**Background**
Packing halls that run short batches need a palletizer that follows the work from line to line. We want a mobile palletizing robot cell: a six-axis arm with its controls and floor frame, moved as one unit by forklift. Cases arrive in front, and a pallet stands on each side. The customer supplies gripper, conveyor, fence and teach pendant.

**Goals**
- Handle 20 kg, gripper included.
- With the tool pointing down, reach 1.5 m from the arm's upright turning axis, at tool-face heights from 0.6 to 1.7 m.
- Turn about that axis at 150 degrees/s or faster.
- Serve a 1,200 x 800 mm pallet on each side, its long side along the cell.
- Hold the load when power fails, and let one person free a single axis by hand.
- Stop each of the three main axes mechanically at the end of its travel, even against full drive torque.

**Constraints**
- Volume: 150 cells a year.
- Floor frame, anchor points included: at most 1.85 x 1.65 m. Whole cell: at most 650 kg.
- Forks up to 125 mm wide and 45 mm thick.
- The cell must stand unanchored with full load held at full reach. M16 floor anchors may be required for emergency stops.
- Tool face to ISO 9409-1-50-4-M6.
- Supply: single-phase 220 V, 3 kW, and air at 6 bar.
- Protection: IP54.
- The maker is a small machine builder with sheet, welding and machining shops. It cannot heat-treat aluminium, and its boring head cannot cut bores of 160 mm and larger.

# The design

**What 20 kg at full stretch asks**

The worst steady case is the arm straight out and level. Summed from estimated masses, the shoulder then holds about 820 N m. The hardest case is the shoulder drive at its peak of 2,500 N m, which I estimate puts 2,850 N m of tilt on the waist bearing. That figure sizes the pedestal, the frame and the anchors.

**A T-shaped frame, so that pallets come close**

A plain rectangle 1,350 mm wide would be steady, but it pushes the pallets out. With a 50 mm gap, the far corners of a pallet centred on the waist axis would lie 1.64 m from it. A rectangle 820 mm wide brings them to 1.40 m, but its edge is only 0.41 m from the axis. At the shoulder's peak the centre of gravity moves 2,850 / (570 x 9.81) = 0.51 m, so it would tip.

The T has 1,350 mm wings in front and an 820 mm body behind. The body leaves a recess 1,315 mm long on each side for a 1,200 mm pallet. With 50 mm left behind the wing too, the far corner lies at 1.48 m. The tipping line, from wing to rear corner, is about 0.57 m from the axis. At rest the shift is about 0.18 m, so the cell stands by its weight. The peak case is too close to trust, so four lugs take M16 anchors.

The frame is welded from 80 mm square tube with a 6 mm deck. Two 160 x 80 tubes run across it and take the forks from either side, with 150 x 70 mm inside. The pallets must be moved away first.

**A pedestal that carries and a cabinet that does not**

A folded cabinet could carry the arm, but every door and seam would weaken it. Four 80 x 80 x 5 posts, 260 mm apart, do the work instead. Tilting over a corner is worst: 2,850 / 0.368 = 7.7 kN on a post, about 5 MPa. The 2 mm sheet round them is only a cover, and its sides come off for service.

The console behind is the closed room for the drives. The braking resistor hangs outside it, in the pedestal's casing, so its heat stays out.

**Reach and arm lengths**

The shoulder stands 155 mm out and 1,195 mm above the floor. The lower arm is 755 mm long, and the wrist centre lies 865 mm along and 120 mm above the elbow. Straight out, that gives 155 + 755 + 873 = 1,783 mm. With the tool down and its face at 1.7 m, the wrist centre is 620 mm above the shoulder and still reaches 1.66 m. At 0.6 m it reaches 1.71 m.

**Six drives**

A waist motor on the axis would block the cables. It stands beside the axis and drives a hollow reducer through a 24:72 gear pair. The cables rise through a 44 mm bore.

Rated output is motor torque x ratio x efficiency:

- **Waist:** 6 x 99 x 0.85 = 505 N m. At 3,000 rpm it turns at 182 degrees/s, and it is set to 170.
- **Shoulder:** 10 x 121 x 0.85 = 1,029 N m against about 820. Its 150 degrees/s asks for 3,025 rpm, just over the motor's rated speed.
- **Elbow:** 4.8 x 105 x 0.85 = 428 N m. The load takes 20 x 9.81 x 0.98 = 192, and forearm and wrist, by their estimated masses, about 120 more.
- **Roll, bend and tool:** about 77, 51 and 31 N m.

With the tool down, the load hangs under the wrist and asks little of it at rest. With the tool level, bend limits the load: 50 / (20 x 9.81) = 0.255 m from its axis. After the wrist's own weight, the load's centre may lie about 130 mm beyond the tool face.

The wrist motors sit in the forearm's end and drive through toothed belts. Motors at the joints would make the wrist wider and longer.

The waist and roll bearings must take 2,850 and an estimated 780 N m. They are specified for 3,400 and 1,160, which the supplier has yet to confirm.

**Iron below the shoulder, aluminium above it**

At 150 a year, sand casting gives hollow, ribbed shapes without metal dies. Base and turret are ductile iron, since their weight does not load the shoulder. Lower arm, elbow, forearm and wrist are A356, which the foundry must deliver in T6. Castings need draft, even walls and machined pads.

The lower arm is a box with 8 mm walls, because the waist twists it at every start. It bolts to one side of each joint. Twelve M10 screws at 40 kN hold the shoulder by friction: 0.15 x 40 x (9 x 62 + 3 x 41) = 4,090 N m against 2,500. Under their washers, though, 40 kN presses the A356 with about 250 MPa, and it yields at about 200. They should therefore be drawn to 30 kN, which presses with about 190 MPa and still holds 3,060 N m. The preload left after creep must be worked out before release; the joint needs 24.5 kN a screw. A pilot centres each reducer output, and diamond pins only set its angle, so pin and pilot do not fight.

Frame parts are sawn or laser-cut S235, and panels are DC01 sheet, mostly folded. The domed elbow cover is moulded ABS. The bent cable clamps are printed in PA12, as their curved bores suit no simple tool.

**Stops against full torque**

A post on the base meets a pin under the turret at 124 mm radius. At 1,225 N m the force is 9.9 kN. Acting 23 mm above the post's foot, it puts about 340 MPa on the 14 x 17 mm section, which heat-treated 42CrMo4 bears. A crash at full speed bends the post, and two screws release it. Shoulder and elbow have 20 mm hardened pins with polyurethane sleeves that meet cast lugs. The turret's front lug takes 2,500 / 0.13 = 19.2 kN, 50 mm from its root: at least 190 MPa on 26 x 34 mm, before draft and notch. Common ductile irons yield from 250.

**Cables that twist rather than wind up**

Clamps that point across the shoulder and elbow would wind the conduit as the joints turn. Here one end of each loop turns on the joint's own axis, so the loop keeps its shape and the cable inside twists. The 23 mm conduit should bend no tighter than five diameters, 115 mm. The estimated least radius is 121 mm, if the loops are true arcs. Real conduit bends less evenly, so its shape is still to be calculated, and the clamps re-aimed if it falls short. The price is loops that stand about 400 mm out from the arm's middle plane.

**Power, brakes and safety**

Each motor has a spring-applied brake. A selector and a held button release one at a time with the drives dead. Any stop opens a two-channel relay, which removes drive torque and brake supply. The desk lies within the arm's reach, so reset is only from outside the fence.

**Building and servicing it**

Frame and pedestal are welded, painted and bolted together, then the wired console goes on. The arm is built upward from its base. The wrist is finished on the bench and held by eight nuts, reached with only its side covers off. The finished cable loom is led up from below, and split clamps close round it. The casing's sides go on last.

**Check against the brief**

- 20 kg: the drives hold it with the tool down, and with the tool level if the load's centre is within about 130 mm of the tool face. It is met only once the supplier confirms the waist and roll bearings, and the shoulder screws are shown to keep enough preload.
- Reach of 1.5 m: met, 1.66 m at the worst height.
- Turning speed: met, 170 degrees/s against 150.
- Pallets: met, far corner at 1.48 m, which the arm reaches with its tool face as low as 0.13 m.
- Load held and freed by hand: provided, to be tested. The supplier must first state the brakes' torque: the shoulder's has to hold 820 / 121 = 6.8 N m, the elbow's 312 / 105 = 3.0. On the cell's 24 V supply alone, freeing an axis would not work in a power cut. A 24 V battery on the console's lower rail therefore feeds the selector and its button, so that someone pinned by the arm can be freed then too, with the arm propped first, since it drops when the shoulder or elbow brake opens. When full, its 0.8 Ah holds a brake that takes 0.8 A open for an hour at most. The battery takes up 68 mm of rail and needs regular checks.
- Mechanical stops: the waist's post holds by calculation; all three stops are to be tested. Before that, the turret's iron grade must be fixed, its front lug thickened if need be, and the elbow's aluminium lugs calculated.
- Frame: met, 1,638 x 1,466 mm over the lugs against 1,850 x 1,650.
- Mass: met on an estimate of 550 kg against 650, to be weighed.
- Forks: met for 125 x 45 mm, with 25 mm to spare each way.
- Standing unanchored: met at rest, 0.18 m of shift against 0.57. Emergency stops need the anchors.
- Tool face: met in its threads, pilot bore, pin and rim. A rim of 86 mm would cover the twist reducer's screws, but the standard has 63 mm, so it is turned to that. The zeroing hole in it ends 21 mm from the axis, and the pin that sets the flange on the reducer lies 20 to 24 mm out, so the pin stands a quarter turn away.
- Supply: designed for 220 V and 6 bar; consumption to be tested. A full-stretch lift at full speed takes 820 x 2.62 / 0.85 = 2.5 kW at the shoulder motor's shaft alone, so losses and the other axes would carry it past 3 kW. The controller therefore limits all motors together to 2.2 kW at their shafts. With an estimated 15% lost in motors and drives, and 0.2 kW for the 24 V supply, the cell then draws 2.2 / 0.85 + 0.2 = 2.8 kW. Such lifts slow to 2,200 x 0.85 / 820 = 2.28 rad/s, or 131 degrees/s, and hard starts slow too.
- IP54: to be tested, also at the twist reducer, whose face the 63 mm rim leaves bare.
- Shop limits: the aluminium castings come heat-treated from the foundry. The 160 and 182 mm reducer pilots are milled, so each must be gauged and recut to fit.

The cables' twist ratings also await the supplier's word. The user's paths must allow for the wide loops.

design.py (build123d, millimetres) builds the pieces and their assembly, and ends with product, the parts list, where each made piece names the folder of its shop programs. Its other words: bodies: what moves as one, the first standing still; joins: how the copies of a body hold; joints: a tree, each at 0 in the pose drawn; couples: gears, screws, belts and cables; cables: drawn only; order: each copy with the way it comes from, and how far; show: about six seconds of the product at work; yearly: how many are made in a year; spec: the ratings, loads, sizes and flows of such a product; drives: what moves each axis; tools: tool points with their payload. Part 1 of 5:

FILE: design.py
"""Relocatable six-axis palletizing cell: arm, pedestal, control console and skid."""

import functools
import math
from bisect import bisect
from collections import defaultdict, namedtuple
from itertools import accumulate

from build123d import *


UP, DOWN, NEAR, FAR, FRONT, BACK = (0, 0, 1), (0, 0, -1), (0, -1, 0), (0, 1, 0), (-1, 0, 0), (1, 0, 0)
DRAFT, LEAD_IN, RUNNING = 1.5, 0.5, 0.05
DOWEL_FIT, ZERO_PIN, ZERO_DEEP = 0.02, 4, 8
DIAMOND_UNDER, DIAMOND_LAND, DIAMOND_WAIST = 0.04, 0.2, 0.75  # a diamond pin's head: how far it is under size; its lands and its waist as shares of the size

# ---- Axes
BASE_FACE = 930
SHOULDER_OUT, SHOULDER_UP = 155, 265
ARM_LENGTH = 755
FOREARM_UP, FOREARM_LENGTH, ROLL_SEAM = 120, 865, 185
FLANGE_FACE = 115

# ---- Skid
TUBE, TUBE_WALL, TUBE_CORNER, DECK_THICK = 80, 5, 6, 6
DECK_TOP = TUBE + DECK_THICK
SKID_FRONT, WING_BACK, SKID_BACK = -745, -480, 835
SKID_HALF, WING_HALF = 410, 675
FORK_WIDE, FORK_AT = 160, (-177, 295)
LUG_WIDE, LUG_OUT, LUG_HIGH, LUG_THICK, LUG_HOLE, END_LUG_AT = 78, 58, 50, 5, 18, 272
ANCHOR_HALF, ANCHOR_THICK = 200, 25

# ---- Pedestal
POST_AT, PLATE_HALF, PLATE_THICK, FOOT_BACK, TIE_AT = 130, 185, 15, 215, 500
FOOT_BOLTS = [(x, s * y) for x, y in ((-60, 150), (60, 150), (-60, 50), (192, 130)) for s in (1, -1)]
MOUNT_SIDE, MOUNT_THICK, MOUNT_CORNER, MOUNT_BOLT_AT, HARNESS_HOLE = 290, 24.5, 12, 65, 140
TRUNK_CLAMP, TRUNK_LANE, PEDESTAL_EARTH = (76, 30, 24), 25, (195, 60)
HEAD_TOP = BASE_FACE - MOUNT_THICK
POST_LENGTH = HEAD_TOP - DECK_TOP - 2 * PLATE_THICK

# ---- Cabinet
SHEET, SEAM = 2, 1
CABINET_HIGH, CABINET_HALF = 840, 210
CABINET_TOP = DECK_TOP + CABINET_HIGH
CASING_FRONT, CASING_SEAM, CONSOLE_SEAM, DESK_KNEE, CONSOLE_END = -208, 43, 272, 538, 808
DESK_SLOPE, BEVEL = 40, 30
FOOT_FLANGE, FOOT_SCREW_AT, TOP_FLANGE, TOP_SCREW_AT = 16, 221, 20, 196
FRONT_FEET, SIDE_FEET, CONSOLE_FEET = (-76, 20), 48, (417, 577, 737)
FRONT_TOPS, SIDE_TOPS = (-180, 10), 82
CLINCH_HOLE, STUD = 5.4, (5, 12)
DECK_EARTH, TOP_EARTH, BACK_EARTH, FRONT_EARTH = (400, 150), (230, 150), (165, 330), -85
EARTH_BAR, EARTH_BAR_AT, EARTH_BAR_BOLTS, EARTH_WAYS, EARTH_PITCH = (12, 112, 10), (120, 250), 98, 6, 14
RESISTOR_AT, RESISTOR_OUTLETS, RESISTOR_GLANDS = (-90, 520), [(-18, 92), (18, 92)], [(-168, 340), (-72, 340)]
SEAM_GASKET, SEAM_GASKET_WIDE = 1.6, 12
DOOR_LEFT, DOOR_KNEE, DOOR_RIGHT, DOOR_LOW, DOOR_HIGH, DOOR_GAP, DOOR_DEEP = 322, 517, 742, 128, 877, 3, 17
JAMB_OUT, JAMB_IN, GASKET_THICK, GASKET_SQUEEZE = 6, 16, 5, 1.6
HINGE_AT, HINGE_LEAF, HINGE_HIGH, HINGE_THICK, HINGE_HOLES = (265, 735), 34, 46, 8, (22, 14)
VENT_X, VENT_AT, VENT_SIDE, VENT_CUTOUT, VENT_PROUD, VENT_SLATS = 454, (247, 695), 134, 112, 11, 12
LATCH_X, LATCH_Z, LATCH_WIDE, LATCH_HIGH, HANDLE, LOCK_BELOW = 692, 412, 28, 84, (18, 66), 20
LAMP_X, LAMP_Y, LAMP_D = 400, 120, 58
SCREEN_AT, SCREEN, GLASS, SCREEN_CUTOUT, SCREEN_SCREWS = 143, (268, 336), (206, 274), (238, 306), (180, 321)
SCREEN_RIM, BUTTON_AT, BUTTON_PITCH, BUTTON_THREAD, BUTTON_HOLE = 3, 312, 62, 22, 22.5
ISOLATOR_Z, ISOLATOR_SIDE = 469, 64
INLET_X, INLET_REACH, RELEASE_Z, SELECTOR_Z = 295, 22, 580, 640
INLETS = {"Mains inlet": (190, 20), "Air inlet": (140, 14), "Guard socket": (340, 16), "Pendant socket": (400, 20)}  # height and thread
BACKPLATE_Y, BACKPLATE_THICK, BACKPLATE_LOW, BACKPLATE_HIGH = 26, 5, 140, 650
BACKPLATE_SCREWS, BACKPLATE_SCREW_Y = (361, 603), 42
SOCKET_Y, SOCKET_Z, SOCKET_CUTOUT, SOCKET_SCREWS = 0, 740, (100, 36), 116
BOARD, BOARD_THICK, BOARD_HOLES, BOARD_AT, STANDOFF = (140, 100), 1.6, (130, 90), (412, 290), 8
BOARD_PLUGS, SPACER_STUD = [(-50, 42), (25, -42), (20, 42), (-25, -42)], 4.5

# ---- Base and turret; heights above the base face
BASE_SIDE, BASE_THICK, BASE_CORNER, BASE_HUB, BASE_HUB_HIGH, BASE_SEAT = 266, 14, 14, 178, 21, 18
BASE_BOLTS = [(p * a, q * b) for a, b in ((110, 85), (85, 110)) for p in (1, -1) for q in (1, -1)]
BASE_DOWELS = [(0, 120), (0, -120)]  # a round pin and a diamond pin
STOP_RADIUS, STOP_POST, STOP_FOOT, STOP_SCREWS, STOP_SUNK = 124, (14, 17, 43), (17, 60, 10), 38, 3
DOG_D, DOG_OUT, DOG_IN, DOG_HEAD, DOG_BUFFER = 18, 25, 40, (20, 2), (23, 21)
DOG_LUG, DOG_LUG_LOW, DOG_LUG_HIGH, WAIST_ZERO = (141, 36), 57, 109, 255  # reach and width; heights; angle of the zero holes
SKIRT_FACE, DISC_D, DISC_LOW, DISC_HIGH, DECK_D, DECK_HIGH = 42, 266, 85, 95, 230, 134
GEAR_ROOM, GEAR_ROOF, GEAR_LOW, GEAR_WIDE, PINION_ROOM = 166, 114, 94, 16, 58
GUARD_D, GUARD_BORE, GUARD_SEAT, GUARD_FLANGE, GUARD_ENDS = 48, 44, 50, (56, 2), (2, 137)
GEAR_FLOAT, GROMMET_LONG, GROMMET_GRIP, TRUNK_SPOTS = 1, 16, 1, [(-5, 10), (12.5, 2)]
WAIST_MODULE, WAIST_TEETH, WAIST_PINION_TEETH, WAIST_GEAR_BOLTS = 2, 72, 24, 84
WAIST_MOTOR_ANGLE, PAD_LOW, PAD_HIGH, NECK_D = 68, 153, 172, 73
SHOULDER_DISC, SHOULDER_FACE, SHOULDER_BOSS, SHOULDER_MOTOR_FACE = 236, 32, 186, 12
WEB_THICK, BUTTRESS_THICK, BUTTRESS_D, RIB_POCKET_DEEP = 26, 70, 238, 14
WEB = [(-126, 90), (104, 90), (100, 174, 30), (12, 258, 60), (-22, 316, 40), (-92, 362), (-175, 265), (-140, 140, 30)]
BUTTRESS = [(-41, 260), (-47, 214), (-8, 216, 10), (60, 156, 10), (62, 90), (114, 90), (112, 172, 30), (18, 260, 24)]
WINDOW = [(-46, 120), (66, 120), (66, 160, 8), (-4, 221, 8), (-46, 219, 8)]
RIB_POCKET = [(-33, 264, 4), (-1, 264, 4), (-38, 318, 4)]
SHOULDER_LUG = ((-27, 238), 22, 86)  # place, side, reach
FORWARD_LUG, FORWARD_LUG_SIZE, FORWARD_EAR = (130, 246), (26, 34), (54, 54)  # radius and angle about J2
TURRET_SLEEVE_AT, TURRET_JUNCTION_AT = (-10, -97), (-62, 58)
GREASE_PORTS, SHOULDER_OUTLET = [(-41, 22), (-56, -46)], 76

# ---- Lower arm; depths toward the near side of the arm's plane
ARM_HUBS, ARM_KNEE, ARM_WAIST = (93, 68), (362, 207, 300), (2052, 470, 2000)
ARM_PARTING, ARM_WALL, ARM_EDGE = 112, 8, 7
ARM_NEAR, ARM_FAR = (178, 203, 172), (104, 86, 104)  # at the lower end, the middle and the upper end
ARM_BOSS_FACE, ARM_BOSSES = 88, (172, 130)
LOWER_POCKET, UPPER_POCKET = (77, 72, 52, 132), (55, 83, 42, 122)  # hub radius, tail length, tail radius, floor
BEAD_WIDE, BEAD_FACES = 16, (174, 164)  # the beads under the lips of the lower and the upper pocket
ARM_PADS, ARM_PAD, ARM_PAD_FACE, ARM_PAD_HOLES = (166, 592), (62, 20), 208, 44
GUIDE_AT, FLOOR_STOCK, LINER_FOOT, LINER_WALL = 32, 2, 3, 2
BUFFER_SEAT, BUFFER_AT, STOP_PINS = 94, [(2, 131), (-26, ARM_LENGTH - 98)], [(60, 20), (45, 18)]  # a pin's length, and how far it stands out
STOP_PIN_D, STOP_BOSS, BUFFER_D, BUFFER_LENGTH, BUFFER_GRIP = 20, 44, 36, 17, 0.6
WASHER, SMALL_WASHER, WASHER_SEAT, ARM_ZERO = (10.5, 18, 1.6), (6.4, 12, 1.6), (19, 12), -20
CONDUIT_D, SLEEVE_D, SLEEVE_HIGH, SLEEVE_FEET, SLEEVE_FOOT = 23, 36, 44, 54, 6
SLEEVE_STAND = 33  # it ends in the sleeve's wall, below the bore
GUIDE_HIGH, TUNNEL_LANE, CLIP_D, CLIP_WIDE = 22, 146, 30, 6
TRUNK_BEND, SLEEVE_BEND, GUIDE_BEND, GLAND_BEND = 96, 52, 90, 68  # the radius of the bends that aim the conduit's loops, and the angle of each
CLAMP_TAIL, CLAMP_BODY, CLAMP_NOSE = 14, 45, 24  # the straight tail, the angle that the thick body covers, and the straight nose
TRUNK_GRIP, TRUNK_WAY, SWIVEL_BORE, CONDUIT_STOP = 18.4, 20, 23.4, 2  # bores that squeeze the trunk, let it twist and let the conduit turn; the floor of a nose
LIMITER_BORE, LIMITER_D, LIMITER_COLLAR, LIMITER_HOLE = 5.5, 7, (10, 1), 7.3  # steel sleeves in the clamps' feet take the screws' preload off the nylon
LIMITERS = {"Compression limiter": SLEEVE_FOOT, "Long compression limiter": SLEEVE_FOOT + LINER_FOOT + LINER_WALL}
GRIP_BORE, GRIP_RIB, GRIP_PITCH, GRIP_GAP = 22.4, (21.4, 1.2), 8, 1  # the ribs lie in every other groove of the conduit

# ---- Elbow; x along the forearm, from J3
ELBOW_ROWS = [(-184, 50, 190, 70, 2), (-150, 46, 195, 72, 2.15), (-125, 36, 201, 73, 2.6), (-100, 14, 206, 74, 3.2), (-70, -10, 208, 74, 3.4),
              (-30, -24, 209, 74, 3.4), (10, -26, 204, 74, 3.4), (47, -20, 187, 73, 3.2), (78, -4, 156, 70, 3), (99, 16, 120, 64, 2.8),
              (111, 34, 88, 50, 2.6), (116, 46, 68, 26, 2.4)]  # x, bottom, top, half width, fullness
ELBOW_BARREL, ELBOW_FACE, ELBOW_FAR, ELBOW_RELIEF, ELBOW_WALL = 176, 52, 62, 180, 7
ELBOW_MOTOR_ROOM, ELBOW_MOTOR_FACE, ELBOW_PAD_HOLLOW = 152, 16, 18
COVER_TOP, COVER_SLOPE, COVER_WALL, CROWN_HIGH, CROWN_RADIUS, CROWN_AT = (-26, 201), 51, 3, 46, 420, 92
COVER_SCREWS = [(s, side * 58) for s in (45, 160) for side in (1, -1)]
ELBOW_PAD, GLAND_AT, GLAND_D, GLAND_FACE, GLAND_SCREWS = (-73, 50, 84, 214), (-40, 118), 58, 72, 46
GLAND_FLANGE, GLAND_BOSS = 6, (36, 14)
GLAND_STEM, GLAND_TURN = 25, 60  # the stem bends up and back
GLAND_HOLE, GLAND_WALL, GLAND_GRIP = 32, 10, 12  # the last is the angle of the bend over which the trunk is squeezed
ELBOW_LUGS, ELBOW_LUG_SIDE, ELBOW_LUG_REACH = [(41, 93), (-92, 43)], 22, 88
LEAD_GLANDS, LEAD_THREAD, SPLIT_GLANDS = [(-42, 118), (-6, 118)], 25, {"Split gland": 7, "Encoder gland": 5}  # each with the lead that its seal grips
ROLL_SEAT, ROLL_WALL, BULKHEAD, ROLL_MOTOR_FACE = 152, 136, (114, 107), 104
ROLL_MODULE, ROLL_TEETH, ROLL_PINION_TEETH, ROLL_GEAR_WIDE, ROLL_GEAR_FACE, ROLL_GEAR_BOLTS = 1, 45, 36, 10, 133, 32
ROLL_GUARD, ELBOW_JUNCTION_AT, ELBOW_EARTH_AT = (20, 17, 93), (0, 96), (-50, 109)
ELBOW_OUTLET, ROLL_PORT_AT, ROLL_PORT_FACES, ROLL_ZERO_AT = 58, 130, (201, 74), 144

# ---- Forearm tube and wrist unit; x from J5 toward the elbow
FOREARM_D, FOREARM_WAIST, TUBE_LENGTH, FOREARM_WALL = 140, 123, 287, 6
ROOT_THICK, ROOT_BORE, ROOT_PAD, JOINT_PILOT, JOINT_THICK = 21, 24, (64, 94, 3), 96, 23
JOINT_ACROSS, JOINT_ROWS, JOINT_THREAD, JOINT_STUD = 55, (7.5, 22.5), 14, (65, 12, 18)  # a stud's length, its end in the tube, and its thread for the nut
FORK_ROOT = FOREARM_LENGTH - ROLL_SEAM - TUBE_LENGTH
FORK_SECTIONS, FORK_HALF, FORK_BEVEL = [(0, 57), (250, 60), (350, 65)], 80, (16, 22)
FORK_FACE, FORK_GAP, GAP_END, GAP_CORNER = 62, 45, 120, 30
BAY, BAY_HALF, PLATE_SEAT, WEB_INSIDE, FORK_INSIDE, FORK_BORE = (126, 338), 40, 44, 36, 51, 56
BEND_MOTOR_AT, TWIST_MOTOR_AT, MOTOR_WINDOW = 270, 177, 66  # belts 645-3M and 459-3M
MOTOR_PLATE, MOTOR_PLATE_SCREWS, FORK_JUNCTION_AT = (92, 66, 6), (78, 44), 326
SIDE_GASKET, SIDE_SQUEEZE, SIDE_POCKET, SIDE_WALL = 1, 0.2, 36, 4
RIM_SCREWS = [(-49, 0)] + [(x, s * z) for x, z in ((0, 49), (108, 50), (252, 52), (328, 55)) for s in (1, -1)]
CHEEK_SCREWS = [(x, s * 44) for x in (33, 77) for s in (1, -1)]
USER_AT, USER_PLATE, USER_FACE, USER_SCREWS, USER_HOLE, FORK_PAD = 265, (68, 74, 5), 64, (54, 60), 50, (150, 24, 50, 61)
BEND_SEAT, TRUNNION_SEAT, TRUNNION_PILOT, TRUNNION_BOLTS = 52, 48, 40, 49
WRIST_D, WRIST_HALF, WRIST_NOSE_D, WRIST_NOSE = 100, 44, 94, 73
BEND_ZERO_AT, BEND_ZERO_YS, TWIST_ZERO_AT = 14, (22, 53), 60
BEVEL_MODULE, BEVEL_TEETH, BEVEL_MOUNT, STUB_D, STUB_FLAT = 1.5, 20, 28, 10, 4
SHIM, CIRCLIP, CIRCLIP_GROOVE = 0.5, 1, (16.2, 1.1, 1.5)  # DIN 471 17 x 1: diameter and width of the groove, and the collar beyond it
BELT_PITCH, BELT_WIDE, BELT_THICK, MOTOR_PULLEY, WRIST_PULLEY, PULLEY_FACE, PULLEY_WIDE = 3, 9, 1.3, 30, 40, 62, 12
FLANGE_D, FLANGE_THICK, TOOL_CIRCLE, TOOL_PILOT = 63, 12, 50, 31.5  # ISO 9409-1-50-4-M6


# ---------------------------------------------------------------- Sketch and feature helpers

PITCH = {3: 0.5, 4: 0.7, 5: 0.8, 6: 1, 8: 1.25, 10: 1.5, 12: 1.75, 14: 2, 16: 2}
CLEARANCE = {3: 3.4, 4: 4.5, 5: 5.5, 6: 6.6, 8: 9, 10: 11, 14: 15.5}
COUNTERBORE = {3: 6.5, 4: 8, 5: 10, 6: 11, 8: 15, 10: 18}
DRILL_POINT = 140
CUT, KEEP = Mode.SUBTRACT, Mode.INTERSECT


def polar(radius, angle):
    return radius * math.cos(math.radians(angle)), radius * math.sin(math.radians(angle))


def bolt_circle(d, count, start=0):
    return [polar(d / 2, start + 360 * k / count) for k in range(count)]


def grid(wide, high, x=0, y=0):
    """The corners of a rectangle, anticlockwise; the ends of a line if one side is 0."""
    return list(dict.fromkeys((x + p * wide / 2, y + q * high / 2) for p, q in ((-1, -1), (1, -1), (1, 1), (-1, 1))))


def facing(out, x=0, y=0, z=0):
    """A work plane that looks along out."""
    return Plane((x, y, z), x_dir=FAR if out in (FRONT, BACK) else BACK, z_dir=out)


def joined(arcs):
    """A face inside arcs (start, middle, end) that straight lines join."""
    edges = []
    for (a, middle, b), following in zip(arcs, arcs[1:] + arcs[:1]):
        if (a - b).length > 1e-6:
            edges.append(Edge.make_three_point_arc(a, middle, b))
        if (b - following[0]).length > 1e-6:
            edges.append(Edge.make_line(b, following[0]))
    face = Face(Wire(edges))
    return face if face.normal_at().Z > 0 else -face


def rounded_corner(before, corner, after, radius):
    u, v = (before - corner).normalized(), (after - corner).normalized()
    if not radius:
        return corner, corner, corner
    half = math.radians(u.get_angle(v)) / 2
    back = radius / math.tan(half)
    return corner + u * back, corner + (u + v).normalized() * (radius / math.sin(half) - radius), corner + v * back


def outline(corners):
    """A sketch through corners (x, y) or (x, y, radius)."""
    points = [Vector(*c[:2]) for c in corners]
    return joined([rounded_corner(points[k - 1], points[k], points[(k + 1) % len(points)], c[2] if len(c) > 2 else 0) for k, c in enumerate(corners)])


def rectangle(wide, high, radius=0, x=0, y=0):
    return outline([(*c, radius) for c in grid(wide, high, x, y)])


def circle(d, x=0, y=0):
    return Face(Wire.make_circle(d / 2, Plane((x, y, 0))))


def wrapped(circles):
    """A sketch that runs anticlockwise round circles (x, y, radius) like a belt; a negative radius is hollow."""
    ways = [math.degrees(math.atan2(b[1] - a[1], b[0] - a[0]) - math.acos((a[2] - b[2]) / math.dist(a[:2], b[:2]))) for a, b in zip(circles, circles[1:] + circles[:1])]
    arcs = []
    for k, (x, y, r) in enumerate(circles):
        sweep = (ways[k] - ways[k - 1]) % 360 - 360 * (r < 0)
        arcs.append(tuple(Vector(x, y) + Vector(*polar(r, ways[k - 1] + sweep * f)) for f in (0, 0.5, 1)))
    return joined(arcs)


def slot(length, wide, x=0, y=0):
    return wrapped([(x - (length - wide) / 2, y, wide / 2), (x + (length - wide) / 2, y, wide / 2)])


def inset(corners, by):
    """The corners of an anticlockwise outline, moved in."""
    points, moved = [Vector(*c[:2]) for c in corners], []
    for k, p in enumerate(points):
        u, v = (p - points[k - 1]).normalized(), (points[(k + 1) % len(points)] - p).normalized()
        q = p + Vector(*UP).cross(u + v) * (by / (1 + u.dot(v)))
        moved.append((q.X, q.Y))
    return moved


def prism(sketch, plane, start, end, mode=Mode.ADD, taper=0):
    """Extrudes a sketch between two heights over a work plane."""
    if end < start:
        return extrude(plane.offset(start) * -sketch, start - end, taper=taper, mode=mode)
    return extrude(plane.offset(start) * sketch, end - start, taper=taper, mode=mode)


def block(wide, high, start, end, x=0, y=0, radius=0, mode=Mode.ADD):
    return prism(rectangle(wide, high, radius, x, y), Plane.XY, start, end, mode)


def turned(profile, plane=Plane.XY, mode=Mode.ADD):
    """Revolves corners (diameter, height) or (diameter, height, radius) about a work plane's axis."""
    sketch = plane.location * Plane.XZ.location * outline([(c[0] / 2, *c[1:]) for c in profile])
    return revolve(sketch, Axis(plane.origin, plane.z_dir), mode=mode)


def cone(d, start, end, draft=DRAFT, edge=0):
    """The profile of a drafted boss that is d across at start."""
    return [(0, start), (d, start), (d - 2 * abs(end - start) * math.tan(math.radians(draft)), end, edge), (0, end)]


def stepped(bore, start, *steps):
    """The profile of a sleeve or shaft; each step is (diameter, where it ends)."""
    heights = [start, *(h for _, h in steps)]
    return [(bore, start), *(c for (d, h), low in zip(steps, heights) for c in ((d, low), (d, h))), (bore, heights[-1])]


def broken(profile, *corners, size=LEAD_IN):
    """A turned profile with chamfers at the corners of these numbers."""
    out = []
    for k, (d, h) in enumerate(profile):
        if k not in corners:
            out.append((d, h))
            continue
        for other in (profile[k - 1], profile[(k + 1) % len(profile)]):
            way = Vector((other[0] - d) / 2, other[1] - h).normalized() * size
            out.append((d + 2 * way.X, h + way.Y))
    return out


Holes = namedtuple("Holes", "kind plane spots d depth through pitch head sunk above lead full", defaults=(False, 0, 0, 0, 0, 0, False))


def tapped(plane, spots, m, depth, through=False, pitch=0):
    return Holes("tap", plane, spots, m, depth, through, pitch or PITCH[m])


def drilled(plane, spots, d, depth):
    return Holes("drill", plane, spots, d, depth, True)


def sunk_holes(plane, spots, d, depth):
    """Blind holes that end in a twist drill's cone."""
    return Holes("sink", plane, spots, d, depth)


def bolt_holes(plane, spots, m, depth, sunk=0, above=0):
    """Clearance holes, counterbored if sunk."""
    return Holes("drill", plane, spots, CLEARANCE[m], depth, True, 0, COUNTERBORE[m] if sunk or above else 0, sunk, above)


def reamed(plane, spots, d, depth, through=False, full=False):
    """full is for a blind hole that is reamed down to the drill's cone."""
    return Holes("ream", plane, spots, d, depth, through, full=full)


def seat(plane, d, depth, spot=(0, 0), through=False, lead=LEAD_IN):
    """An H7 bore with a lead-in."""
    return Holes("seat", plane, [spot], d, depth, through, lead=lead)


def zero_hole(plane):
    """One of a pair across a joint; the pins of a gauge enter both only when the joint stands at 0."""
    return reamed(plane, [(0, 0)], ZERO_PIN, ZERO_DEEP, full=True)


def grease_way(name, plane, spot, m, depth):
    """A long way whose mouth is tapped for a plug."""
    return {f"{name}_way": drilled(plane, [spot], drill_size(tapped(plane, [], m, 0)), depth), name: tapped(plane, [spot], m, 1.5 * m + 1)}


# Beside a close pilot a pin only clocks the piece, so it is a diamond pin: its lands stand across the line to the pilot, and it is free along that line.
Dowels = namedtuple("Dowels", "d long spots kind", defaults=("Diamond pin",))


def dowel_seats(plane, dowels, through=0, flip=False, full=False):
    """Holes in which dowels are pressed half their length deep; flip is for a plane that looks the other way."""
    return reamed(plane, [(x, -y if flip else y) for x, y in dowels.spots], dowels.d - DOWEL_FIT, through or dowels.long / 2, bool(through), full)


def recess(plane, d, depth, spots=((0, 0),), through=False, above=0):
    """A round pocket or spot face; above clears what stands over the plane."""
    return Holes("recess", plane, list(spots), d, depth, through, above=above)


def drill_size(h):
    return {"tap": round(h.d - h.pitch + 0.01, 1), "ream": round(h.d - 0.2, 1)}.get(h.kind, h.d)


def drill_depth(h):
    """How deep the drill's full diameter goes."""
    return h.depth + (0 if h.through else 3 * h.pitch if h.kind == "tap" else 1.5)


def hole_profile(h):
    mouth = [(h.d, h.above)]
    if h.head:
        mouth = [(h.head, h.above), (h.head, -h.sunk), (h.d, -h.sunk)]
    if h.lead:
        mouth = [(h.d + 2 * h.lead, 0), (h.d, -h.lead)]
    floor = [(0, -h.depth - (h.kind == "sink") * h.d / 2 / math.tan(math.radians(59)))]
    if h.kind in ("tap", "ream") and not h.through:
        pilot, deep = drill_size(h), drill_depth(h)
        floor = [*([(h.d, -deep)] if h.full else [(pilot, -h.depth), (pilot, -deep)]), (0, -deep - pilot / 2 / math.tan(math.radians(DRILL_POINT / 2)))]
    return [(0, h.above), *mouth, *[(h.d, -h.depth)] * (not h.full), *floor]


def machine(features):
    """Cuts each set of holes into the part that is being built."""
    for h in features:
        tool = Solid.revolve(Plane.XZ * outline([(d / 2, z) for d, z in hole_profile(h)]), 360, Axis.Z)
        with Locations(*at(h.plane, h.spots)):
            add(tool, mode=CUT)


def at(plane, spots, height=0):
    return [plane.location * Pos(x, y, height) for x, y in spots]


def tooth_angle(radius, module, teeth, backlash):
    """Half the angle that a 20 degree involute tooth covers at a radius."""
    pressure, pitch = math.radians(20), module * teeth / 2
    roll = math.acos(min(pitch * math.cos(pressure) / radius, 1))
    return math.degrees((math.pi * module / 2 - backlash) / (2 * pitch) + math.tan(pressure) - pressure - math.tan(roll) + roll)


def gear_outline(module, teeth):
    """Involute teeth, the first on +x."""
    root, tip = module * (teeth / 2 - 1.25), module * (teeth / 2 + 1)
    foot = max(root, module * teeth / 2 * math.cos(math.radians(20)))
    radii, edges = (foot, (foot + tip) / 2, tip), []
    for k in range(teeth):
        point = lambda r, side, n=k: Vector(*polar(r, 360 * n / teeth + side * tooth_angle(r, module, teeth, BACKLASH * module)))
        if foot > root:
            edges += [Edge.make_line(point(root, side), point(foot, side)) for side in (-1, 1)]
        edges += [Edge.make_three_point_arc(*(point(r, side) for r in radii)) for side in (-1, 1)]
        edges += [Edge.make_line(point(tip, -1), point(tip, 1)), Edge.make_line(point(root, 1), point(root, -1, k + 1))]
    face = Face(Wire(edges))
    return face if face.normal_at().Z > 0 else -face


def keyed_bore(d, key):
    """A bore with its DIN 6885 keyway on +x."""
    return (circle(d) + rectangle(keyway_top(d, key), key, x=keyway_top(d, key) / 2)).face()


def keyway_top(d, key):
    return d / 2 + {4: 1.8, 5: 2.3, 6: 2.8}[key]


def flatted_bore():
    return (circle(STUB_D) - rectangle(STUB_D, STUB_D, x=STUB_FLAT + STUB_D / 2)).face()


BACKLASH = 0.05  # a share of the module, on each wheel


def section(x, y0, y1, z0, z1, n, slope):
    """A full oval across X whose halves lean in from the parting at z = 0."""
    y, half, edges = (y0 + y1) / 2, (y1 - y0) / 2, []
    for high in (z1, z0):
        lean = min(slope * abs(high), 0.6 * half)
        turns = [k * math.pi / 400 for k in range(401)]
        rise = [abs(math.sin(t)) ** (2 / n) if 0 < k < 400 else 0 for k, t in enumerate(turns)]
        fine = [Vector(x, y + (half - lean * r) * math.copysign(abs(math.cos(t)) ** (2 / n), math.cos(t)), high * r) for t, r in zip(turns, rise)]
        run = [0, *accumulate((b - a).length for a, b in zip(fine, fine[1:]))]
        spots = [(bisect(run, s := run[-1] * k / 12) - 1, s) for k in range(1, 12)]
        points = [fine[0], *(fine[i] + (fine[i + 1] - fine[i]) * ((s - run[i]) / (run[i + 1] - run[i])) for i, s in spots), fine[-1]]
        ways = [Vector(0, -lean, way * high).normalized() * (run[-1] / 12) for way in (1, -1)]
        edges.append(Edge.make_spline(points, ways, parameters=list(range(13)), scale=False))
    return Wire(edges)


def even(rows, count=24):
    """Rows at even steps, on curves that pass through the given ones and never overshoot them."""
    steps = [math.hypot(b[0] - a[0], max(abs(v - u) for u, v in zip(a[1:4], b[1:4]))) for a, b in zip(rows, rows[1:])]
    rates = [[(v - u) / h for u, v in zip(a, b)] for a, b, h in zip(rows, rows[1:], steps)]
    slopes = [rates[0], *([2 * p * q / (p + q) if p * q > 0 else 0 for p, q in zip(a, b)] for a, b in zip(rates, rates[1:])), rates[-1]]
    out = []
    for i in range(count):
        s, k = i * sum(steps) / (count - 1), 0
        while k < len(steps) - 1 and s > steps[k]:
            s, k = s - steps[k], k + 1
        t, h = s / steps[k], steps[k]
        out.append([(1 + 2 * t) * (1 - t) ** 2 * a + t * (1 - t) ** 2 * h * p + t * t * (3 - 2 * t) * b + t * t * (t - 1) * h * q
                    for a, b, p, q in zip(rows[k], rows[k + 1], slopes[k], slopes[k + 1])])
    return out


def flowing(rows, wall=0):
    """A smooth solid along X through rows (x, bottom, top, half width, fullness), parted at y = 0; with wall, the room inside it."""
    if wall:
        near = [(rows[max(k - 1, 0)], rows[min(k + 1, len(rows) - 1)]) for k in range(len(rows))]
        thick = [[wall * math.hypot(1, (b[i] - a[i]) / (b[0] - a[0])) for i in (1, 2, 3)] for a, b in near]
        rows = [(r[0], r[1] + t[0], r[2] - t[1], r[3] - t[2], r[4]) for r, t in zip(rows, thick)]
        rows = [r for r in rows if r[2] - r[1] > 2 * wall and r[3] > wall]
    return Solid.make_loft([Plane.XZ * section(x, low, high, -half, half, n, math.tan(math.radians(DRAFT))) for x, low, high, half, n in even(rows)])


# ---------------------------------------------------------------- Sizes of the drives

Servo = namedtuple("Servo", "frame length cap cap_length pilot pilot_high circle m flange shaft stub key boss", defaults=(0,))
WAIST_SERVO = Servo(110, 164, 72, 34, 95, 5, 130, 8, 14, 19, 55, 6, 10)
SHOULDER_SERVO = Servo(130, 175, 72, 32, 110, 5, 145, 8, 14, 22, 55, 6)
ELBOW_SERVO = Servo(100, 195, 66, 30, 95, 3, 115, 8, 12, 19, 45, 6)
ROLL_SERVO = Servo(60, 118, 50, 20, 50, 3, 70, 4, 7, 14, 30, 5)
WRIST_SERVO = Servo(60, 100, 50, 20, 50, 3, 70, 4, 7, 11, 30, 4)

# Heights run from the back of the case's flange toward the output. grease is where a way runs through the output.
Reducer = namedtuple("Reducer", "outer flange bolts m pilot pilot_long body body_long output rear face spots out_m thread journal dowels grease case_dowels sunk", defaults=(None, None, 0))
WAIST_REDUCER = Reducer(222, 15, bolt_circle(204, 16, 11.25), 8, 182, 30, 182, 19, 160, -33, 24, bolt_circle(118, 12), 10, 22, 66, Dowels(12, 24, [polar(70, 15)]), polar(42, 45))
SHOULDER_REDUCER = Reducer(222, 18, bolt_circle(204, 12), 10, 182, 12, 182, 50, 160, -13, 64,
                           [polar(r, c + a) for c in (90, 210, 330) for r, a in ((62, -19), (62, 0), (62, 19), (41, 0))], 10, 24, 38,
                           Dowels(12, 24, [polar(62, 30)]), polar(58, 282), Dowels(8, 20, [polar(101, 309)]))
ELBOW_REDUCER = Reducer(162, 14, bolt_circle(150, 16), 6, 136, 10, 136, 32, 118, -11, 44, [polar(42, c + a) for c in (30, 150, 270) for a in (-15, 15)], 10, 18, 32,
                        Dowels(8, 20, [polar(42, 210)]), polar(42, 90), Dowels(6, 16, [polar(75, 56.25)]))
ROLL_REDUCER = Reducer(142, 32, bolt_circle(130, 12, 15), 5, 98, 15, 0, 32, 110, 4, 36, bolt_circle(80, 12, 15), 6, 14, 39, Dowels(6, 16, [(40, 0)]), sunk=21)
BEND_REDUCER = Reducer(84, 6, bolt_circle(77, 12, 15), 3, 0, 0, 70, 26, 56, 4, 29, bolt_circle(30, 8, 22.5), 5, 11, 17, Dowels(6, 16, bolt_circle(45, 2, 90)))
TWIST_REDUCER = Reducer(88, 27, bolt_circle(77, 12, 15), 3, 64, 5, 0, 27, 58, 4, 30, bolt_circle(44, 8, 22.5), 4, 10, 21, Dowels(4, 12, [(22, 0)]), sunk=3.5)
GREASE_WAY, RING_RELIEF, PINION_GAP = 6, (28, 4), 2

BEARINGS = {6812: (60, 78, 10), 6902: (15, 28, 7), 6003: (17, 35, 10)}
WAIST_SEAL, SHOULDER_SEAL, ELBOW_SEAL, ROLL_SEAL, BEVEL_SEAL = (48, 62, 8), (38, 55, 8), (32, 47, 7), (20, 30, 7), (15, 24, 7)
POWER_PLUG, ENCODER_PLUG, PLUG_DROP = (23, 34), (12, 30), 30  # thread, length
TRUNK_PLUG, LEAD_PLUG, CONSOLE_PLUG, SOCKET_BOSS = (22, 26), (15, 24), (36, 40), 12

# Each bundle is as thick as its leads when they are packed. A junction has a port for every lead: the plane of its mouth, and the lead's diameter.
ARM_TRUNK, TURRET_TRUNK, WRIST_TRUNK = 19, 16, 13
TURRET_JUNCTION, TURRET_JUNCTION_SCREWS, TURRET_HOOD_TURN = (60, 40, 30), bolt_circle(32, 2, 50), -40
TURRET_PORTS = [(Plane((*polar(22, TURRET_HOOD_TURN), 51), z_dir=(*polar(1, TURRET_HOOD_TURN), 0)), TURRET_TRUNK),
                *((facing(FAR, x, 26, 20), d) for x, d in ((21, 8), (7, 5), (-22, 8), (-8, 5)))]
ELBOW_JUNCTION_BODY, ELBOW_JUNCTION_STEM, ELBOW_JUNCTION_FOOT, ELBOW_JUNCTION_SCREWS = (30, 40, 118), (20, 14, 48), (78, 18, 4), 68
# The arm trunk and the elbow motor's two leads plug in at threaded sockets, each in line with the hole that its plug comes through.
ELBOW_SOCKETS = [(facing(out, out[0] * (ELBOW_JUNCTION_BODY[0] / 2 + SOCKET_BOSS), z - ELBOW_JUNCTION_AT[1], x + ROLL_MOTOR_FACE), plug)
                 for out, (x, z), plug in zip((FRONT, BACK, BACK), (GLAND_AT, *LEAD_GLANDS), (TRUNK_PLUG, LEAD_PLUG, ENCODER_PLUG))]
ELBOW_PORTS = [(facing(DOWN, 0, FOREARM_UP - ELBOW_JUNCTION_AT[1], 42), WRIST_TRUNK), (facing(BACK, 21, 2, 80), 5), (facing(BACK, 21, 2, 113), 4), (facing(FRONT, -21, 1, 54), 3)]
WRIST_JUNCTION, WRIST_JUNCTION_SCREWS = (44, 26, 20), 32
WRIST_PORTS = [(facing(NEAR, 0, -17, 10), WRIST_TRUNK), *((facing(UP, x, y, 26), 4) for x, y in grid(12, 12)), *((facing(FRONT, -26, y, 10), d) for y, d in ((0, 5), (8.5, 4), (-8.5, 4)))]

WAIST_MOTOR_AT = polar(WAIST_MODULE * (WAIST_TEETH + WAIST_PINION_TEETH) / 2, WAIST_MOTOR_ANGLE)
ROLL_MOTOR_UP = FOREARM_UP + ROLL_MODULE * (ROLL_TEETH + ROLL_PINION_TEETH) / 2


def motor_bolts(servo, x=0, y=0):
    return [(x + u, y + v) for u, v in bolt_circle(servo.circle, 4, 45)]


# ---------------------------------------------------------------- Base and turret

SIDE = facing(NEAR)
STOP_SPOTS = grid(0, STOP_SCREWS, STOP_RADIUS)
PLATE_TOP, SPOT_FACE, WAIST_SEAL_AT = facing(UP, z=BASE_THICK), 1.5, BASE_SEAT - WAIST_SEAL[2] - 1
BASE_HOLES = dict(
    carrier_bolts=bolt_holes(facing(DOWN), WAIST_REDUCER.spots, 10, BASE_SEAT, sunk=11),
    guard_way=recess(facing(DOWN), GUARD_D + 6, WAIST_SEAL_AT, through=True),
    waist_seal=seat(facing(UP, z=BASE_SEAT), WAIST_SEAL[1], BASE_SEAT - WAIST_SEAL_AT),
    dowels=reamed(facing(DOWN), BASE_DOWELS, 12 + DOWEL_FIT, BASE_THICK, True),
    carrier_seat=seat(facing(UP, z=BASE_HUB_HIGH), WAIST_REDUCER.output, BASE_HUB_HIGH - BASE_SEAT),
    carrier_dowel=dowel_seats(facing(DOWN), WAIST_REDUCER.dowels, BASE_SEAT),
    drain=tapped(facing(DOWN), [WAIST_REDUCER.grease], 8, BASE_SEAT, True),
    zero=zero_hole(facing(UP, *polar(STOP_RADIUS, WAIST_ZERO), BASE_THICK)),
    bolt_faces=recess(PLATE_TOP, 28, SPOT_FACE, BASE_BOLTS),
    bolts=bolt_holes(PLATE_TOP.offset(-SPOT_FACE), BASE_BOLTS, 14, BASE_THICK - SPOT_FACE),
    stop_face=recess(PLATE_TOP, STOP_FOOT[1], STOP_SUNK, [(STOP_RADIUS, 0)]),
    stop_screws=tapped(PLATE_TOP.offset(-STOP_SUNK), STOP_SPOTS, 8, BASE_THICK - STOP_SUNK, True))


def base_body():
    with BuildPart() as base:
        prism(rectangle(BASE_SIDE, BASE_SIDE, BASE_CORNER), Plane.XY, 0, BASE_THICK, taper=2)
        fillet(base.edges().group_by(Axis.Z)[-1], 2)
        turned([(0, 1), (BASE_HUB + 8, 1), (BASE_HUB + 8, BASE_THICK), (BASE_HUB + 1, BASE_THICK, 3), (BASE_HUB, BASE_HUB_HIGH), (0, BASE_HUB_HIGH)])
    return base.part


def make_base():
    with BuildPart() as base:
        add(base_body())
        machine(BASE_HOLES.values())
    return base.part


STOP_HOLES = dict(screws=bolt_holes(facing(UP, z=STOP_FOOT[2]), grid(0, STOP_SCREWS), 8, STOP_FOOT[2]))


def stop_foot_outline():
    return (rectangle(*STOP_FOOT[:2]) & circle(STOP_FOOT[1] - 0.2)).face()


def make_stop_post():
    """The round ends of its foot bear on the wall of their seat. It is the weakest link of the stop, and is changed after a crash."""
    with BuildPart() as post:
        prism(stop_foot_outline(), Plane.XY, 0, STOP_FOOT[2])
        block(*STOP_POST[:2], STOP_FOOT[2], STOP_POST[2], radius=2)
        machine(STOP_HOLES.values())
    return post.part


DOG_PROFILE = broken(stepped(0, 0, DOG_HEAD, (DOG_D + 0.06, DOG_OUT + DOG_IN)), 1, 4)


def make_stop_dog():
    """Pressed into the turret's lug; its head keeps the buffer on."""
    with BuildPart() as dog:
        turned(DOG_PROFILE)
    return dog.part


GUARD_COLLAR = GEAR_ROOF + BEARINGS[6812][2] + GEAR_FLOAT
GUARD_SHOULDER = GUARD_COLLAR + GUARD_FLANGE[1]
GUARD_STEPS = stepped(GUARD_BORE, GUARD_ENDS[0], (GUARD_D, GUARD_COLLAR), (GUARD_FLANGE[0], GUARD_SHOULDER), (GUARD_SEAT + 0.08, GUARD_ENDS[1]))
GUARD_PROFILE = broken(broken(GUARD_STEPS, 7, size=1.5), 0, 1, 6)


def make_waist_guard():
    """Keeps the trunks off the spinning centre gear. It is pressed into the turret and turns with them, and is the track of the base's lip seal"""
    with BuildPart() as guard:
        turned(GUARD_PROFILE)
    return guard.part


SKIRT = facing(DOWN, z=SKIRT_FACE)
MOTOR_PAD = facing(UP, *WAIST_MOTOR_AT, PAD_HIGH)
SHOULDER_SEAT = facing(NEAR, -SHOULDER_OUT, -SHOULDER_FACE, SHOULDER_UP)
SHOULDER_MOTOR = facing(FAR, -SHOULDER_OUT, SHOULDER_MOTOR_FACE, SHOULDER_UP)
TURRET_DECK = facing(UP, z=DECK_HIGH - 1)
DOG_SEAT = facing(DOWN, -STOP_RADIUS, 0, DOG_LUG_LOW)

TURRET_HOLES = dict(
    waist_pilot=seat(SKIRT, WAIST_REDUCER.pilot, WAIST_REDUCER.pilot_long + 1),
    gear_room=recess(SKIRT, GEAR_ROOM, GEAR_ROOF - SKIRT_FACE),
    gear_bearing=seat(facing(DOWN, z=GEAR_ROOF), BEARINGS[6812][1], GUARD_COLLAR - GEAR_ROOF),  # the outer ring floats here; the reducer locates the gear
    guard_flange=recess(facing(DOWN, z=GUARD_COLLAR), GUARD_FLANGE[0] + 1, GUARD_FLANGE[1]),
    guard_seat=seat(facing(DOWN, z=GUARD_SHOULDER), GUARD_SEAT, GUARD_ENDS[1] + 1 - GUARD_SHOULDER, through=True),
    waist_bolts=tapped(SKIRT, WAIST_REDUCER.bolts, 8, 18),
    dog=reamed(DOG_SEAT, [(0, 0)], DOG_D, DOG_IN),
    waist_zero=reamed(facing(UP, z=DISC_HIGH + 3), [polar(STOP_RADIUS, WAIST_ZERO)], ZERO_PIN, DISC_HIGH - DISC_LOW + 6, True),
    shoulder_zero=zero_hole(facing(FRONT, -SHOULDER_OUT - SHOULDER_DISC / 2, -8, SHOULDER_UP + ARM_ZERO)),
    grease_ports=tapped(facing(UP, z=DECK_HIGH + 3), GREASE_PORTS, 8, DECK_HIGH + 3 - GEAR_ROOF, True),
    waist_motor_pilot=seat(MOTOR_PAD, WAIST_SERVO.pilot, 6),
    pinion_room=recess(MOTOR_PAD, PINION_ROOM, PAD_HIGH - GEAR_LOW + 3),
    waist_motor_bolts=tapped(MOTOR_PAD, motor_bolts(WAIST_SERVO), 8, PAD_HIGH - PAD_LOW + 1, True),
    sleeve_faces=recess(TURRET_DECK, 16, 0, grid(SLEEVE_FEET, 0, *TURRET_SLEEVE_AT), above=5),
    sleeve_screws=tapped(TURRET_DECK, grid(SLEEVE_FEET, 0, *TURRET_SLEEVE_AT), 5, 11),
    junction_face=recess(TURRET_DECK, 50, 0, [TURRET_JUNCTION_AT], above=5),
    junction_screws=tapped(TURRET_DECK, [(x + TURRET_JUNCTION_AT[0], y + TURRET_JUNCTION_AT[1]) for x, y in TURRET_JUNCTION_SCREWS], 4, 11),
    shoulder_pilot=seat(SHOULDER_SEAT, SHOULDER_REDUCER.pilot, 15),
    shoulder_bolts=tapped(SHOULDER_SEAT, SHOULDER_REDUCER.bolts, 10, 20),
    shoulder_dowel=dowel_seats(SHOULDER_SEAT, SHOULDER_REDUCER.case_dowels),
    shoulder_shaft_way=seat(SHOULDER_SEAT.offset(-15), 46, SHOULDER_FACE + SHOULDER_MOTOR_FACE - 15, through=True),
    shoulder_motor_pilot=seat(SHOULDER_MOTOR, SHOULDER_SERVO.pilot, 6),
    shoulder_seal=seat(SHOULDER_MOTOR.offset(-6), SHOULDER_SEAL[1], 12),
    **grease_way("shoulder_outlet", SHOULDER_MOTOR, (0, -SHOULDER_OUTLET), 8, SHOULDER_FACE + SHOULDER_MOTOR_FACE - 15),
    shoulder_motor_bolts=tapped(SHOULDER_MOTOR, motor_bolts(SHOULDER_SERVO), 8, 18))


def soft_prism(sketch, plane, height, edge, draft=DRAFT):
    """A drafted boss with a rounded top edge."""
    with BuildPart() as boss:
        prism(sketch, Plane.XY, 0, height, taper=draft)
        fillet(boss.edges().group_by(Axis.Z)[-1], edge)
    return plane.location * boss.part


@functools.cache
def turret_body():
    with BuildPart() as buttress:
        add(soft_prism(outline(BUTTRESS), SIDE, BUTTRESS_THICK, 6))
        turned([(0, DISC_HIGH - 3), (BUTTRESS_D, DISC_HIGH - 3), (BUTTRESS_D, SHOULDER_UP), (0, SHOULDER_UP)], mode=KEEP)
    with BuildPart() as turret:
        add(soft_prism(outline(WEB), SIDE, WEB_THICK, 4))
        prism(outline(WINDOW), SIDE, 0, WEB_THICK + 1, CUT, -DRAFT)
        prism(outline(RIB_POCKET), SIDE, WEB_THICK - RIB_POCKET_DEEP, WEB_THICK + 1, CUT, -3)
        add(buttress.part)
        shoulder = facing(NEAR, -SHOULDER_OUT, 0, SHOULDER_UP)
        turned(cone(SHOULDER_DISC, 0, SHOULDER_FACE), shoulder)
        turned(cone(SHOULDER_BOSS, 0, -SHOULDER_MOTOR_FACE, 10), shoulder)
        place, side, reach = SHOULDER_LUG
        add(soft_prism(rectangle(side, side, 4, *place), SIDE.offset(BUTTRESS_THICK - 8), reach - BUTTRESS_THICK + 8, 2))
        radius, angle = FORWARD_LUG
        forward = Plane(shoulder.location * Rot(0, 0, angle))
        add(soft_prism(rectangle(*FORWARD_EAR, 10, radius + FORWARD_LUG_SIZE[0] / 2 + 4 - FORWARD_EAR[0] / 2), forward, SHOULDER_FACE - 2, 3))
        add(soft_prism(rectangle(*FORWARD_LUG_SIZE, 4, radius), forward, reach, 2))
        skirt = WAIST_REDUCER.outer
        turned([(0, SKIRT_FACE), (skirt, SKIRT_FACE), (skirt, DISC_LOW - 3, 4), (DISC_D, DISC_LOW, 4), (DISC_D, DISC_HIGH, 5), (DECK_D + 2, DISC_HIGH + 3, 5),
                (DECK_D - 2, DECK_HIGH, 6), (0, DECK_HIGH + 4)])
        for out in (NEAR, FAR):
            lug = rectangle(DOG_LUG[0] - 100, DOG_LUG_HIGH - DOG_LUG_LOW, 4, -(DOG_LUG[0] + 100) / 2)
            add(soft_prism(lug, facing(out, z=(DOG_LUG_LOW + DOG_LUG_HIGH) / 2), DOG_LUG[1] / 2, 3))
        turned(cone(NECK_D, PAD_LOW + 2, DISC_LOW + 4, 2), facing(UP, *WAIST_MOTOR_AT))
        block(WAIST_SERVO.frame + 2, WAIST_SERVO.frame + 2, PAD_LOW, PAD_HIGH, *WAIST_MOTOR_AT, radius=10)
    return turret.part


def make_turret():
    with BuildPart() as turret:
        add(turret_body())
        machine(TURRET_HOLES.values())
    return turret.part


GEAR_JOURNAL = BEARINGS[6812][0] + 0.02  # m5
WAIST_GEAR_PROFILE = broken(stepped(GUARD_D + 4, -4, (60, 0), (WAIST_MODULE * (WAIST_TEETH + 2), GEAR_WIDE), (65, GEAR_ROOF - GEAR_LOW), (GEAR_JOURNAL, GEAR_ROOF - GEAR_LOW + 10)), 1, 8)
WAIST_GEAR_HOLES = dict(screws=bolt_holes(facing(UP, z=GEAR_WIDE), bolt_circle(WAIST_GEAR_BOLTS, 6), 5, GEAR_WIDE, sunk=5.5))
WAIST_PINION_PROFILE = broken(stepped(WAIST_SERVO.shaft, 0, (WAIST_MODULE * (WAIST_PINION_TEETH + 2), GEAR_WIDE + 2), (34, PAD_HIGH - WAIST_SERVO.pilot_high - PINION_GAP - GEAR_LOW + 1)), 4, 5)
WAIST_PINION_HOLES = dict(set_screw=tapped(facing(FAR, 0, 17, 50), [(0, 0)], 6, 9, True))
ROLL_GEAR_PROFILE = broken(stepped(22, -3, (25, 0), (ROLL_MODULE * (ROLL_TEETH + 2), ROLL_GEAR_WIDE)), 1, size=0.3)
ROLL_GEAR_HOLES = dict(screws=bolt_holes(facing(UP, z=ROLL_GEAR_WIDE), bolt_circle(ROLL_GEAR_BOLTS, 4), 3, ROLL_GEAR_WIDE))
ROLL_PINION_PROFILE = broken(stepped(ROLL_SERVO.shaft, 0, (ROLL_MODULE * (ROLL_PINION_TEETH + 2), ROLL_GEAR_WIDE + 2), (26, ROLL_SERVO.stub - ROLL_SERVO.pilot_high - PINION_GAP)), 4, 5)
ROLL_PINION_HOLES = dict(set_screw=tapped(facing(FAR, 0, 13, 19), [(0, 0)], 4, 7, True))


def spur_gear(profile, module, teeth, wide, holes=None, servo=None):
    """A turned blank with its teeth, screw holes and keyway"""
    with BuildPart() as gear:
        turned(profile)
        prism((circle(module * (teeth + 4)) - gear_outline(module, teeth)).face(), Plane.XY, 0, wide, CUT)
        machine((holes or {}).values())
        if servo:
            prism(keyed_bore(servo.shaft, servo.key), Plane.XY, 0, profile[-1][1] + 1, CUT)
    return gear.part


def make_waist_gear():
    return spur_gear(WAIST_GEAR_PROFILE, WAIST_MODULE, WAIST_TEETH, GEAR_WIDE, WAIST_GEAR_HOLES)


def make_waist_pinion():
    return spur_gear(WAIST_PINION_PROFILE, WAIST_MODULE, WAIST_PINION_TEETH, GEAR_WIDE + 2, WAIST_PINION_HOLES, WAIST_SERVO)


def make_roll_gear():
    return spur_gear(ROLL_GEAR_PROFILE, ROLL_MODULE, ROLL_TEETH, ROLL_GEAR_WIDE, ROLL_GEAR_HOLES)


def make_roll_pinion():
    return spur_gear(ROLL_PINION_PROFILE, ROLL_MODULE, ROLL_PINION_TEETH, ROLL_GEAR_WIDE + 2, ROLL_PINION_HOLES, ROLL_SERVO)


# ---------------------------------------------------------------- Lower arm

ARM_SEAT = SHOULDER_FACE + SHOULDER_REDUCER.face
LOWER_FLOOR = facing(NEAR, y=-LOWER_POCKET[3])
UPPER_FLOOR = facing(NEAR, y=-UPPER_POCKET[3], z=ARM_LENGTH)
BUFFER_PLANE = facing(FAR, y=-BUFFER_SEAT)
BUFFER_SPOTS = [(x, -z) for x, z in BUFFER_AT]
FIXTURE_SINK, FIXTURE_SPOTS = (15, 5), (SHOULDER_REDUCER.spots[3::4], ELBOW_REDUCER.spots[1::2])  # these bolt holes are sunk for the heads of the fixture's screws
ARM_HOLES = dict(
    shoulder_pilot=seat(facing(FAR, y=-ARM_BOSS_FACE), SHOULDER_REDUCER.output, ARM_SEAT - ARM_BOSS_FACE),
    elbow_pilot=seat(facing(FAR, y=-ARM_BOSS_FACE, z=ARM_LENGTH), ELBOW_REDUCER.output, ARM_SEAT - ARM_BOSS_FACE),
    shoulder_dowel=dowel_seats(facing(FAR, y=-ARM_SEAT), SHOULDER_REDUCER.dowels, flip=True, full=True),
    elbow_dowels=dowel_seats(facing(FAR, y=-ARM_SEAT, z=ARM_LENGTH), ELBOW_REDUCER.dowels, flip=True, full=True),
    **{f"{name}_sinks": sunk_holes(facing(FAR, y=-ARM_SEAT, z=z), [(u, -v) for u, v in spots], *FIXTURE_SINK) for name, z, spots in zip(("shoulder", "elbow"), (0, ARM_LENGTH), FIXTURE_SPOTS)},
    buffer_faces=recess(BUFFER_PLANE, BUFFER_D + 2, 0, BUFFER_SPOTS, above=5),
    **{f"{name}_stop": reamed(BUFFER_PLANE, [spot], STOP_PIN_D - 2 * DOWEL_FIT, long - out + 1, True) for name, spot, (long, out) in zip(("shoulder", "elbow"), BUFFER_SPOTS, STOP_PINS)},
    **{f"{name}_zero": zero_hole(facing(FRONT, 1 - hub, -ARM_PARTING - 3, z + ARM_ZERO)) for name, hub, z in zip(("shoulder", "elbow"), ARM_HUBS, (0, ARM_LENGTH))},
    lower_floor=recess(LOWER_FLOOR, 2 * LOWER_POCKET[0] - 6, 0, above=FLOOR_STOCK),
    upper_floor=recess(UPPER_FLOOR, 2 * UPPER_POCKET[0] - 4, 0, above=FLOOR_STOCK),
    shoulder_bolts=bolt_holes(LOWER_FLOOR, SHOULDER_REDUCER.spots, 10, LOWER_POCKET[3] - ARM_SEAT)._replace(head=WASHER_SEAT[0], sunk=WASHER_SEAT[1]),
    elbow_bolts=bolt_holes(UPPER_FLOOR, ELBOW_REDUCER.spots, 10, UPPER_POCKET[3] - ARM_SEAT)._replace(head=WASHER_SEAT[0], sunk=WASHER_SEAT[1]),
    **grease_way("shoulder_inlet", LOWER_FLOOR, SHOULDER_REDUCER.grease, 10, LOWER_POCKET[3] - ARM_SEAT),
    **grease_way("elbow_inlet", UPPER_FLOOR, ELBOW_REDUCER.grease, 8, UPPER_POCKET[3] - ARM_SEAT),
    lower_sleeve=tapped(LOWER_FLOOR, grid(SLEEVE_FEET, 0, 0, GUIDE_AT), 5, 12),
    upper_sleeve=tapped(UPPER_FLOOR, grid(SLEEVE_FEET, 0, 0, -GUIDE_AT), 5, 12),
    pad_holes=tapped(facing(NEAR, y=-ARM_PAD_FACE), [spot for z in ARM_PADS for spot in grid(ARM_PAD_HOLES, 0, 0, z)], 6, 7))


def arm_outline(less=0):
    (x1, z1, r1), (x2, z2, r2) = ARM_KNEE, ARM_WAIST
    flank = [(x1, z1, -r1 - less), (x2, z2, -r2 - less)]
    return wrapped([(0, 0, ARM_HUBS[0] - less), *flank, (0, ARM_LENGTH, ARM_HUBS[1] - less), *((-x, z, r) for x, z, r in flank[::-1])])


def arm_bow(less=0):
    """The room between the arm's two bowed faces."""
    stations = (-ARM_HUBS[0] - 2, ARM_LENGTH / 2 - 20, ARM_LENGTH + ARM_HUBS[1] + 2)
    near = tuple(Vector(less - y, z) for y, z in zip(ARM_NEAR, stations))
    far = tuple(Vector(-less - y, z) for y, z in zip(ARM_FAR, stations))
    return Solid.extrude(facing(BACK, -120) * joined([near, far[::-1]]), (240, 0, 0))


def pocket_outline(pocket, z, way, less=0):
    hub, tail, end, _ = pocket
    return wrapped([(0, z, hub - less), (0, z + way * tail, end - less)])


@functools.cache
def arm_body():
    with BuildPart() as arm:
        prism(arm_outline(), SIDE, ARM_PARTING, ARM_PAD_FACE, taper=DRAFT)
        prism(arm_outline(), SIDE, ARM_PARTING, ARM_FAR[1] - 2, taper=DRAFT)
        add(arm_bow(), mode=KEEP)
        fillet([e for f in arm.faces().filter_by(GeomType.CYLINDER) for e in f.edges()], ARM_EDGE)
        for z, d in zip((0, ARM_LENGTH), ARM_BOSSES):
            turned(cone(d + 1, ARM_PARTING - 2, ARM_BOSS_FACE), facing(NEAR, z=z))
        for z in ARM_PADS:
            prism(slot(ARM_PAD[0] + 2, ARM_PAD[1] + 2, 0, z), SIDE, ARM_PAD_FACE - 18, ARM_PAD_FACE, taper=4)
    return arm.part


@functools.cache
def arm_room():
    """Both pockets and the tunnel between them, which carries the harness."""
    with BuildPart() as room:
        prism(arm_outline(ARM_WALL + 1), SIDE, ARM_FAR[1], ARM_PAD_FACE)
        add(arm_bow(ARM_WALL), mode=KEEP)
        prism(rectangle(200, ARM_LENGTH - 166, y=ARM_LENGTH / 2 + 9), SIDE, 0, ARM_PAD_FACE, KEEP)
        fillet(room.edges().filter_by(lambda e: abs(e.tangent_at(0.5).Z) > 0.8), 6)
        for (x, z), (long, out) in zip(BUFFER_AT, STOP_PINS):
            turned(cone(STOP_BOSS, ARM_FAR[1], BUFFER_SEAT + long - out + 1, 4, 3), facing(NEAR, x, 0, z), CUT)
        for z in ARM_PADS:
            prism(slot(ARM_PAD[0] + 4, ARM_PAD[1] + 4, 0, z), SIDE, ARM_PAD_FACE, ARM_PAD_FACE - 19, CUT, 8)
        for pocket, z, way, bead in zip((LOWER_POCKET, UPPER_POCKET), (0, ARM_LENGTH), (1, -1), BEAD_FACES):
            prism(pocket_outline(pocket, z, way, -BEAD_WIDE), SIDE, bead, ARM_PAD_FACE, CUT)
            prism(pocket_outline(pocket, z, way), SIDE, pocket[3] + FLOOR_STOCK, ARM_PAD_FACE, taper=-2)
    return room.part


def make_lower_arm():
    with BuildPart() as arm:
        add(arm_body())
        add(arm_room(), mode=CUT)
        machine(ARM_HOLES.values())
    return arm.part


def make_pocket_liner():
    """A smooth cup that keeps the trunk off the cast wall of the upper pocket."""
    floor = UPPER_POCKET[3]
    with BuildPart() as liner:
        prism(pocket_outline(UPPER_POCKET, ARM_LENGTH, -1, 0.6), SIDE, floor + LINER_FOOT, ARM_PAD_FACE, taper=-2)
        add(arm_bow(0.5), mode=KEEP)
        prism(pocket_outline(UPPER_POCKET, ARM_LENGTH, -1, 0.6 + LINER_WALL), SIDE, floor + LINER_FOOT + LINER_WALL, ARM_PAD_FACE, CUT, -2)
        prism(circle(2 * UPPER_POCKET[0] - 6), UPPER_FLOOR, 0, LINER_FOOT)
        prism(circle(CONDUIT_D + 10), facing(DOWN, y=-TUNNEL_LANE, z=ARM_LENGTH), 90, 140, CUT)
        prism(circle(11, *ELBOW_REDUCER.grease), UPPER_FLOOR, 0, LINER_FOOT + LINER_WALL, CUT)
        machine([drilled(UPPER_FLOOR.offset(LINER_FOOT + LINER_WALL), ARM_HOLES["upper_sleeve"].spots, LIMITER_HOLE, LINER_FOOT + LINER_WALL)])
    return liner.part


def along_bend(angle):
    """A place on a clamp's bend, which leaves the origin along z and turns toward x."""
    return Location((TRUNK_BEND, 0, 0), (0, angle, 0)) * Pos(-TRUNK_BEND, 0, 0)


# Where the bend starts in each piece. The sleeve's tail points at the waist guard, and a guide's nose lies on its joint's axis.
SLEEVE_WAY = (Vector(TURRET_SLEEVE_AT) - Vector(TRUNK_SPOTS[0])).normalized()
SLEEVE_AXIS = Plane(Vector(*TRUNK_SPOTS[0], SLEEVE_HIGH) - Vector(TURRET_SLEEVE_AT) + SLEEVE_WAY * TRUNK_BEND, x_dir=Vector(UP).cross(SLEEVE_WAY), z_dir=SLEEVE_WAY).offset(CLAMP_TAIL)
GUIDE_AXIS = Plane((0, TRUNK_BEND - GUIDE_AT, GUIDE_HIGH), x_dir=UP, z_dir=NEAR)
GLAND_AXIS = facing(UP, z=-GLAND_WALL / 2)
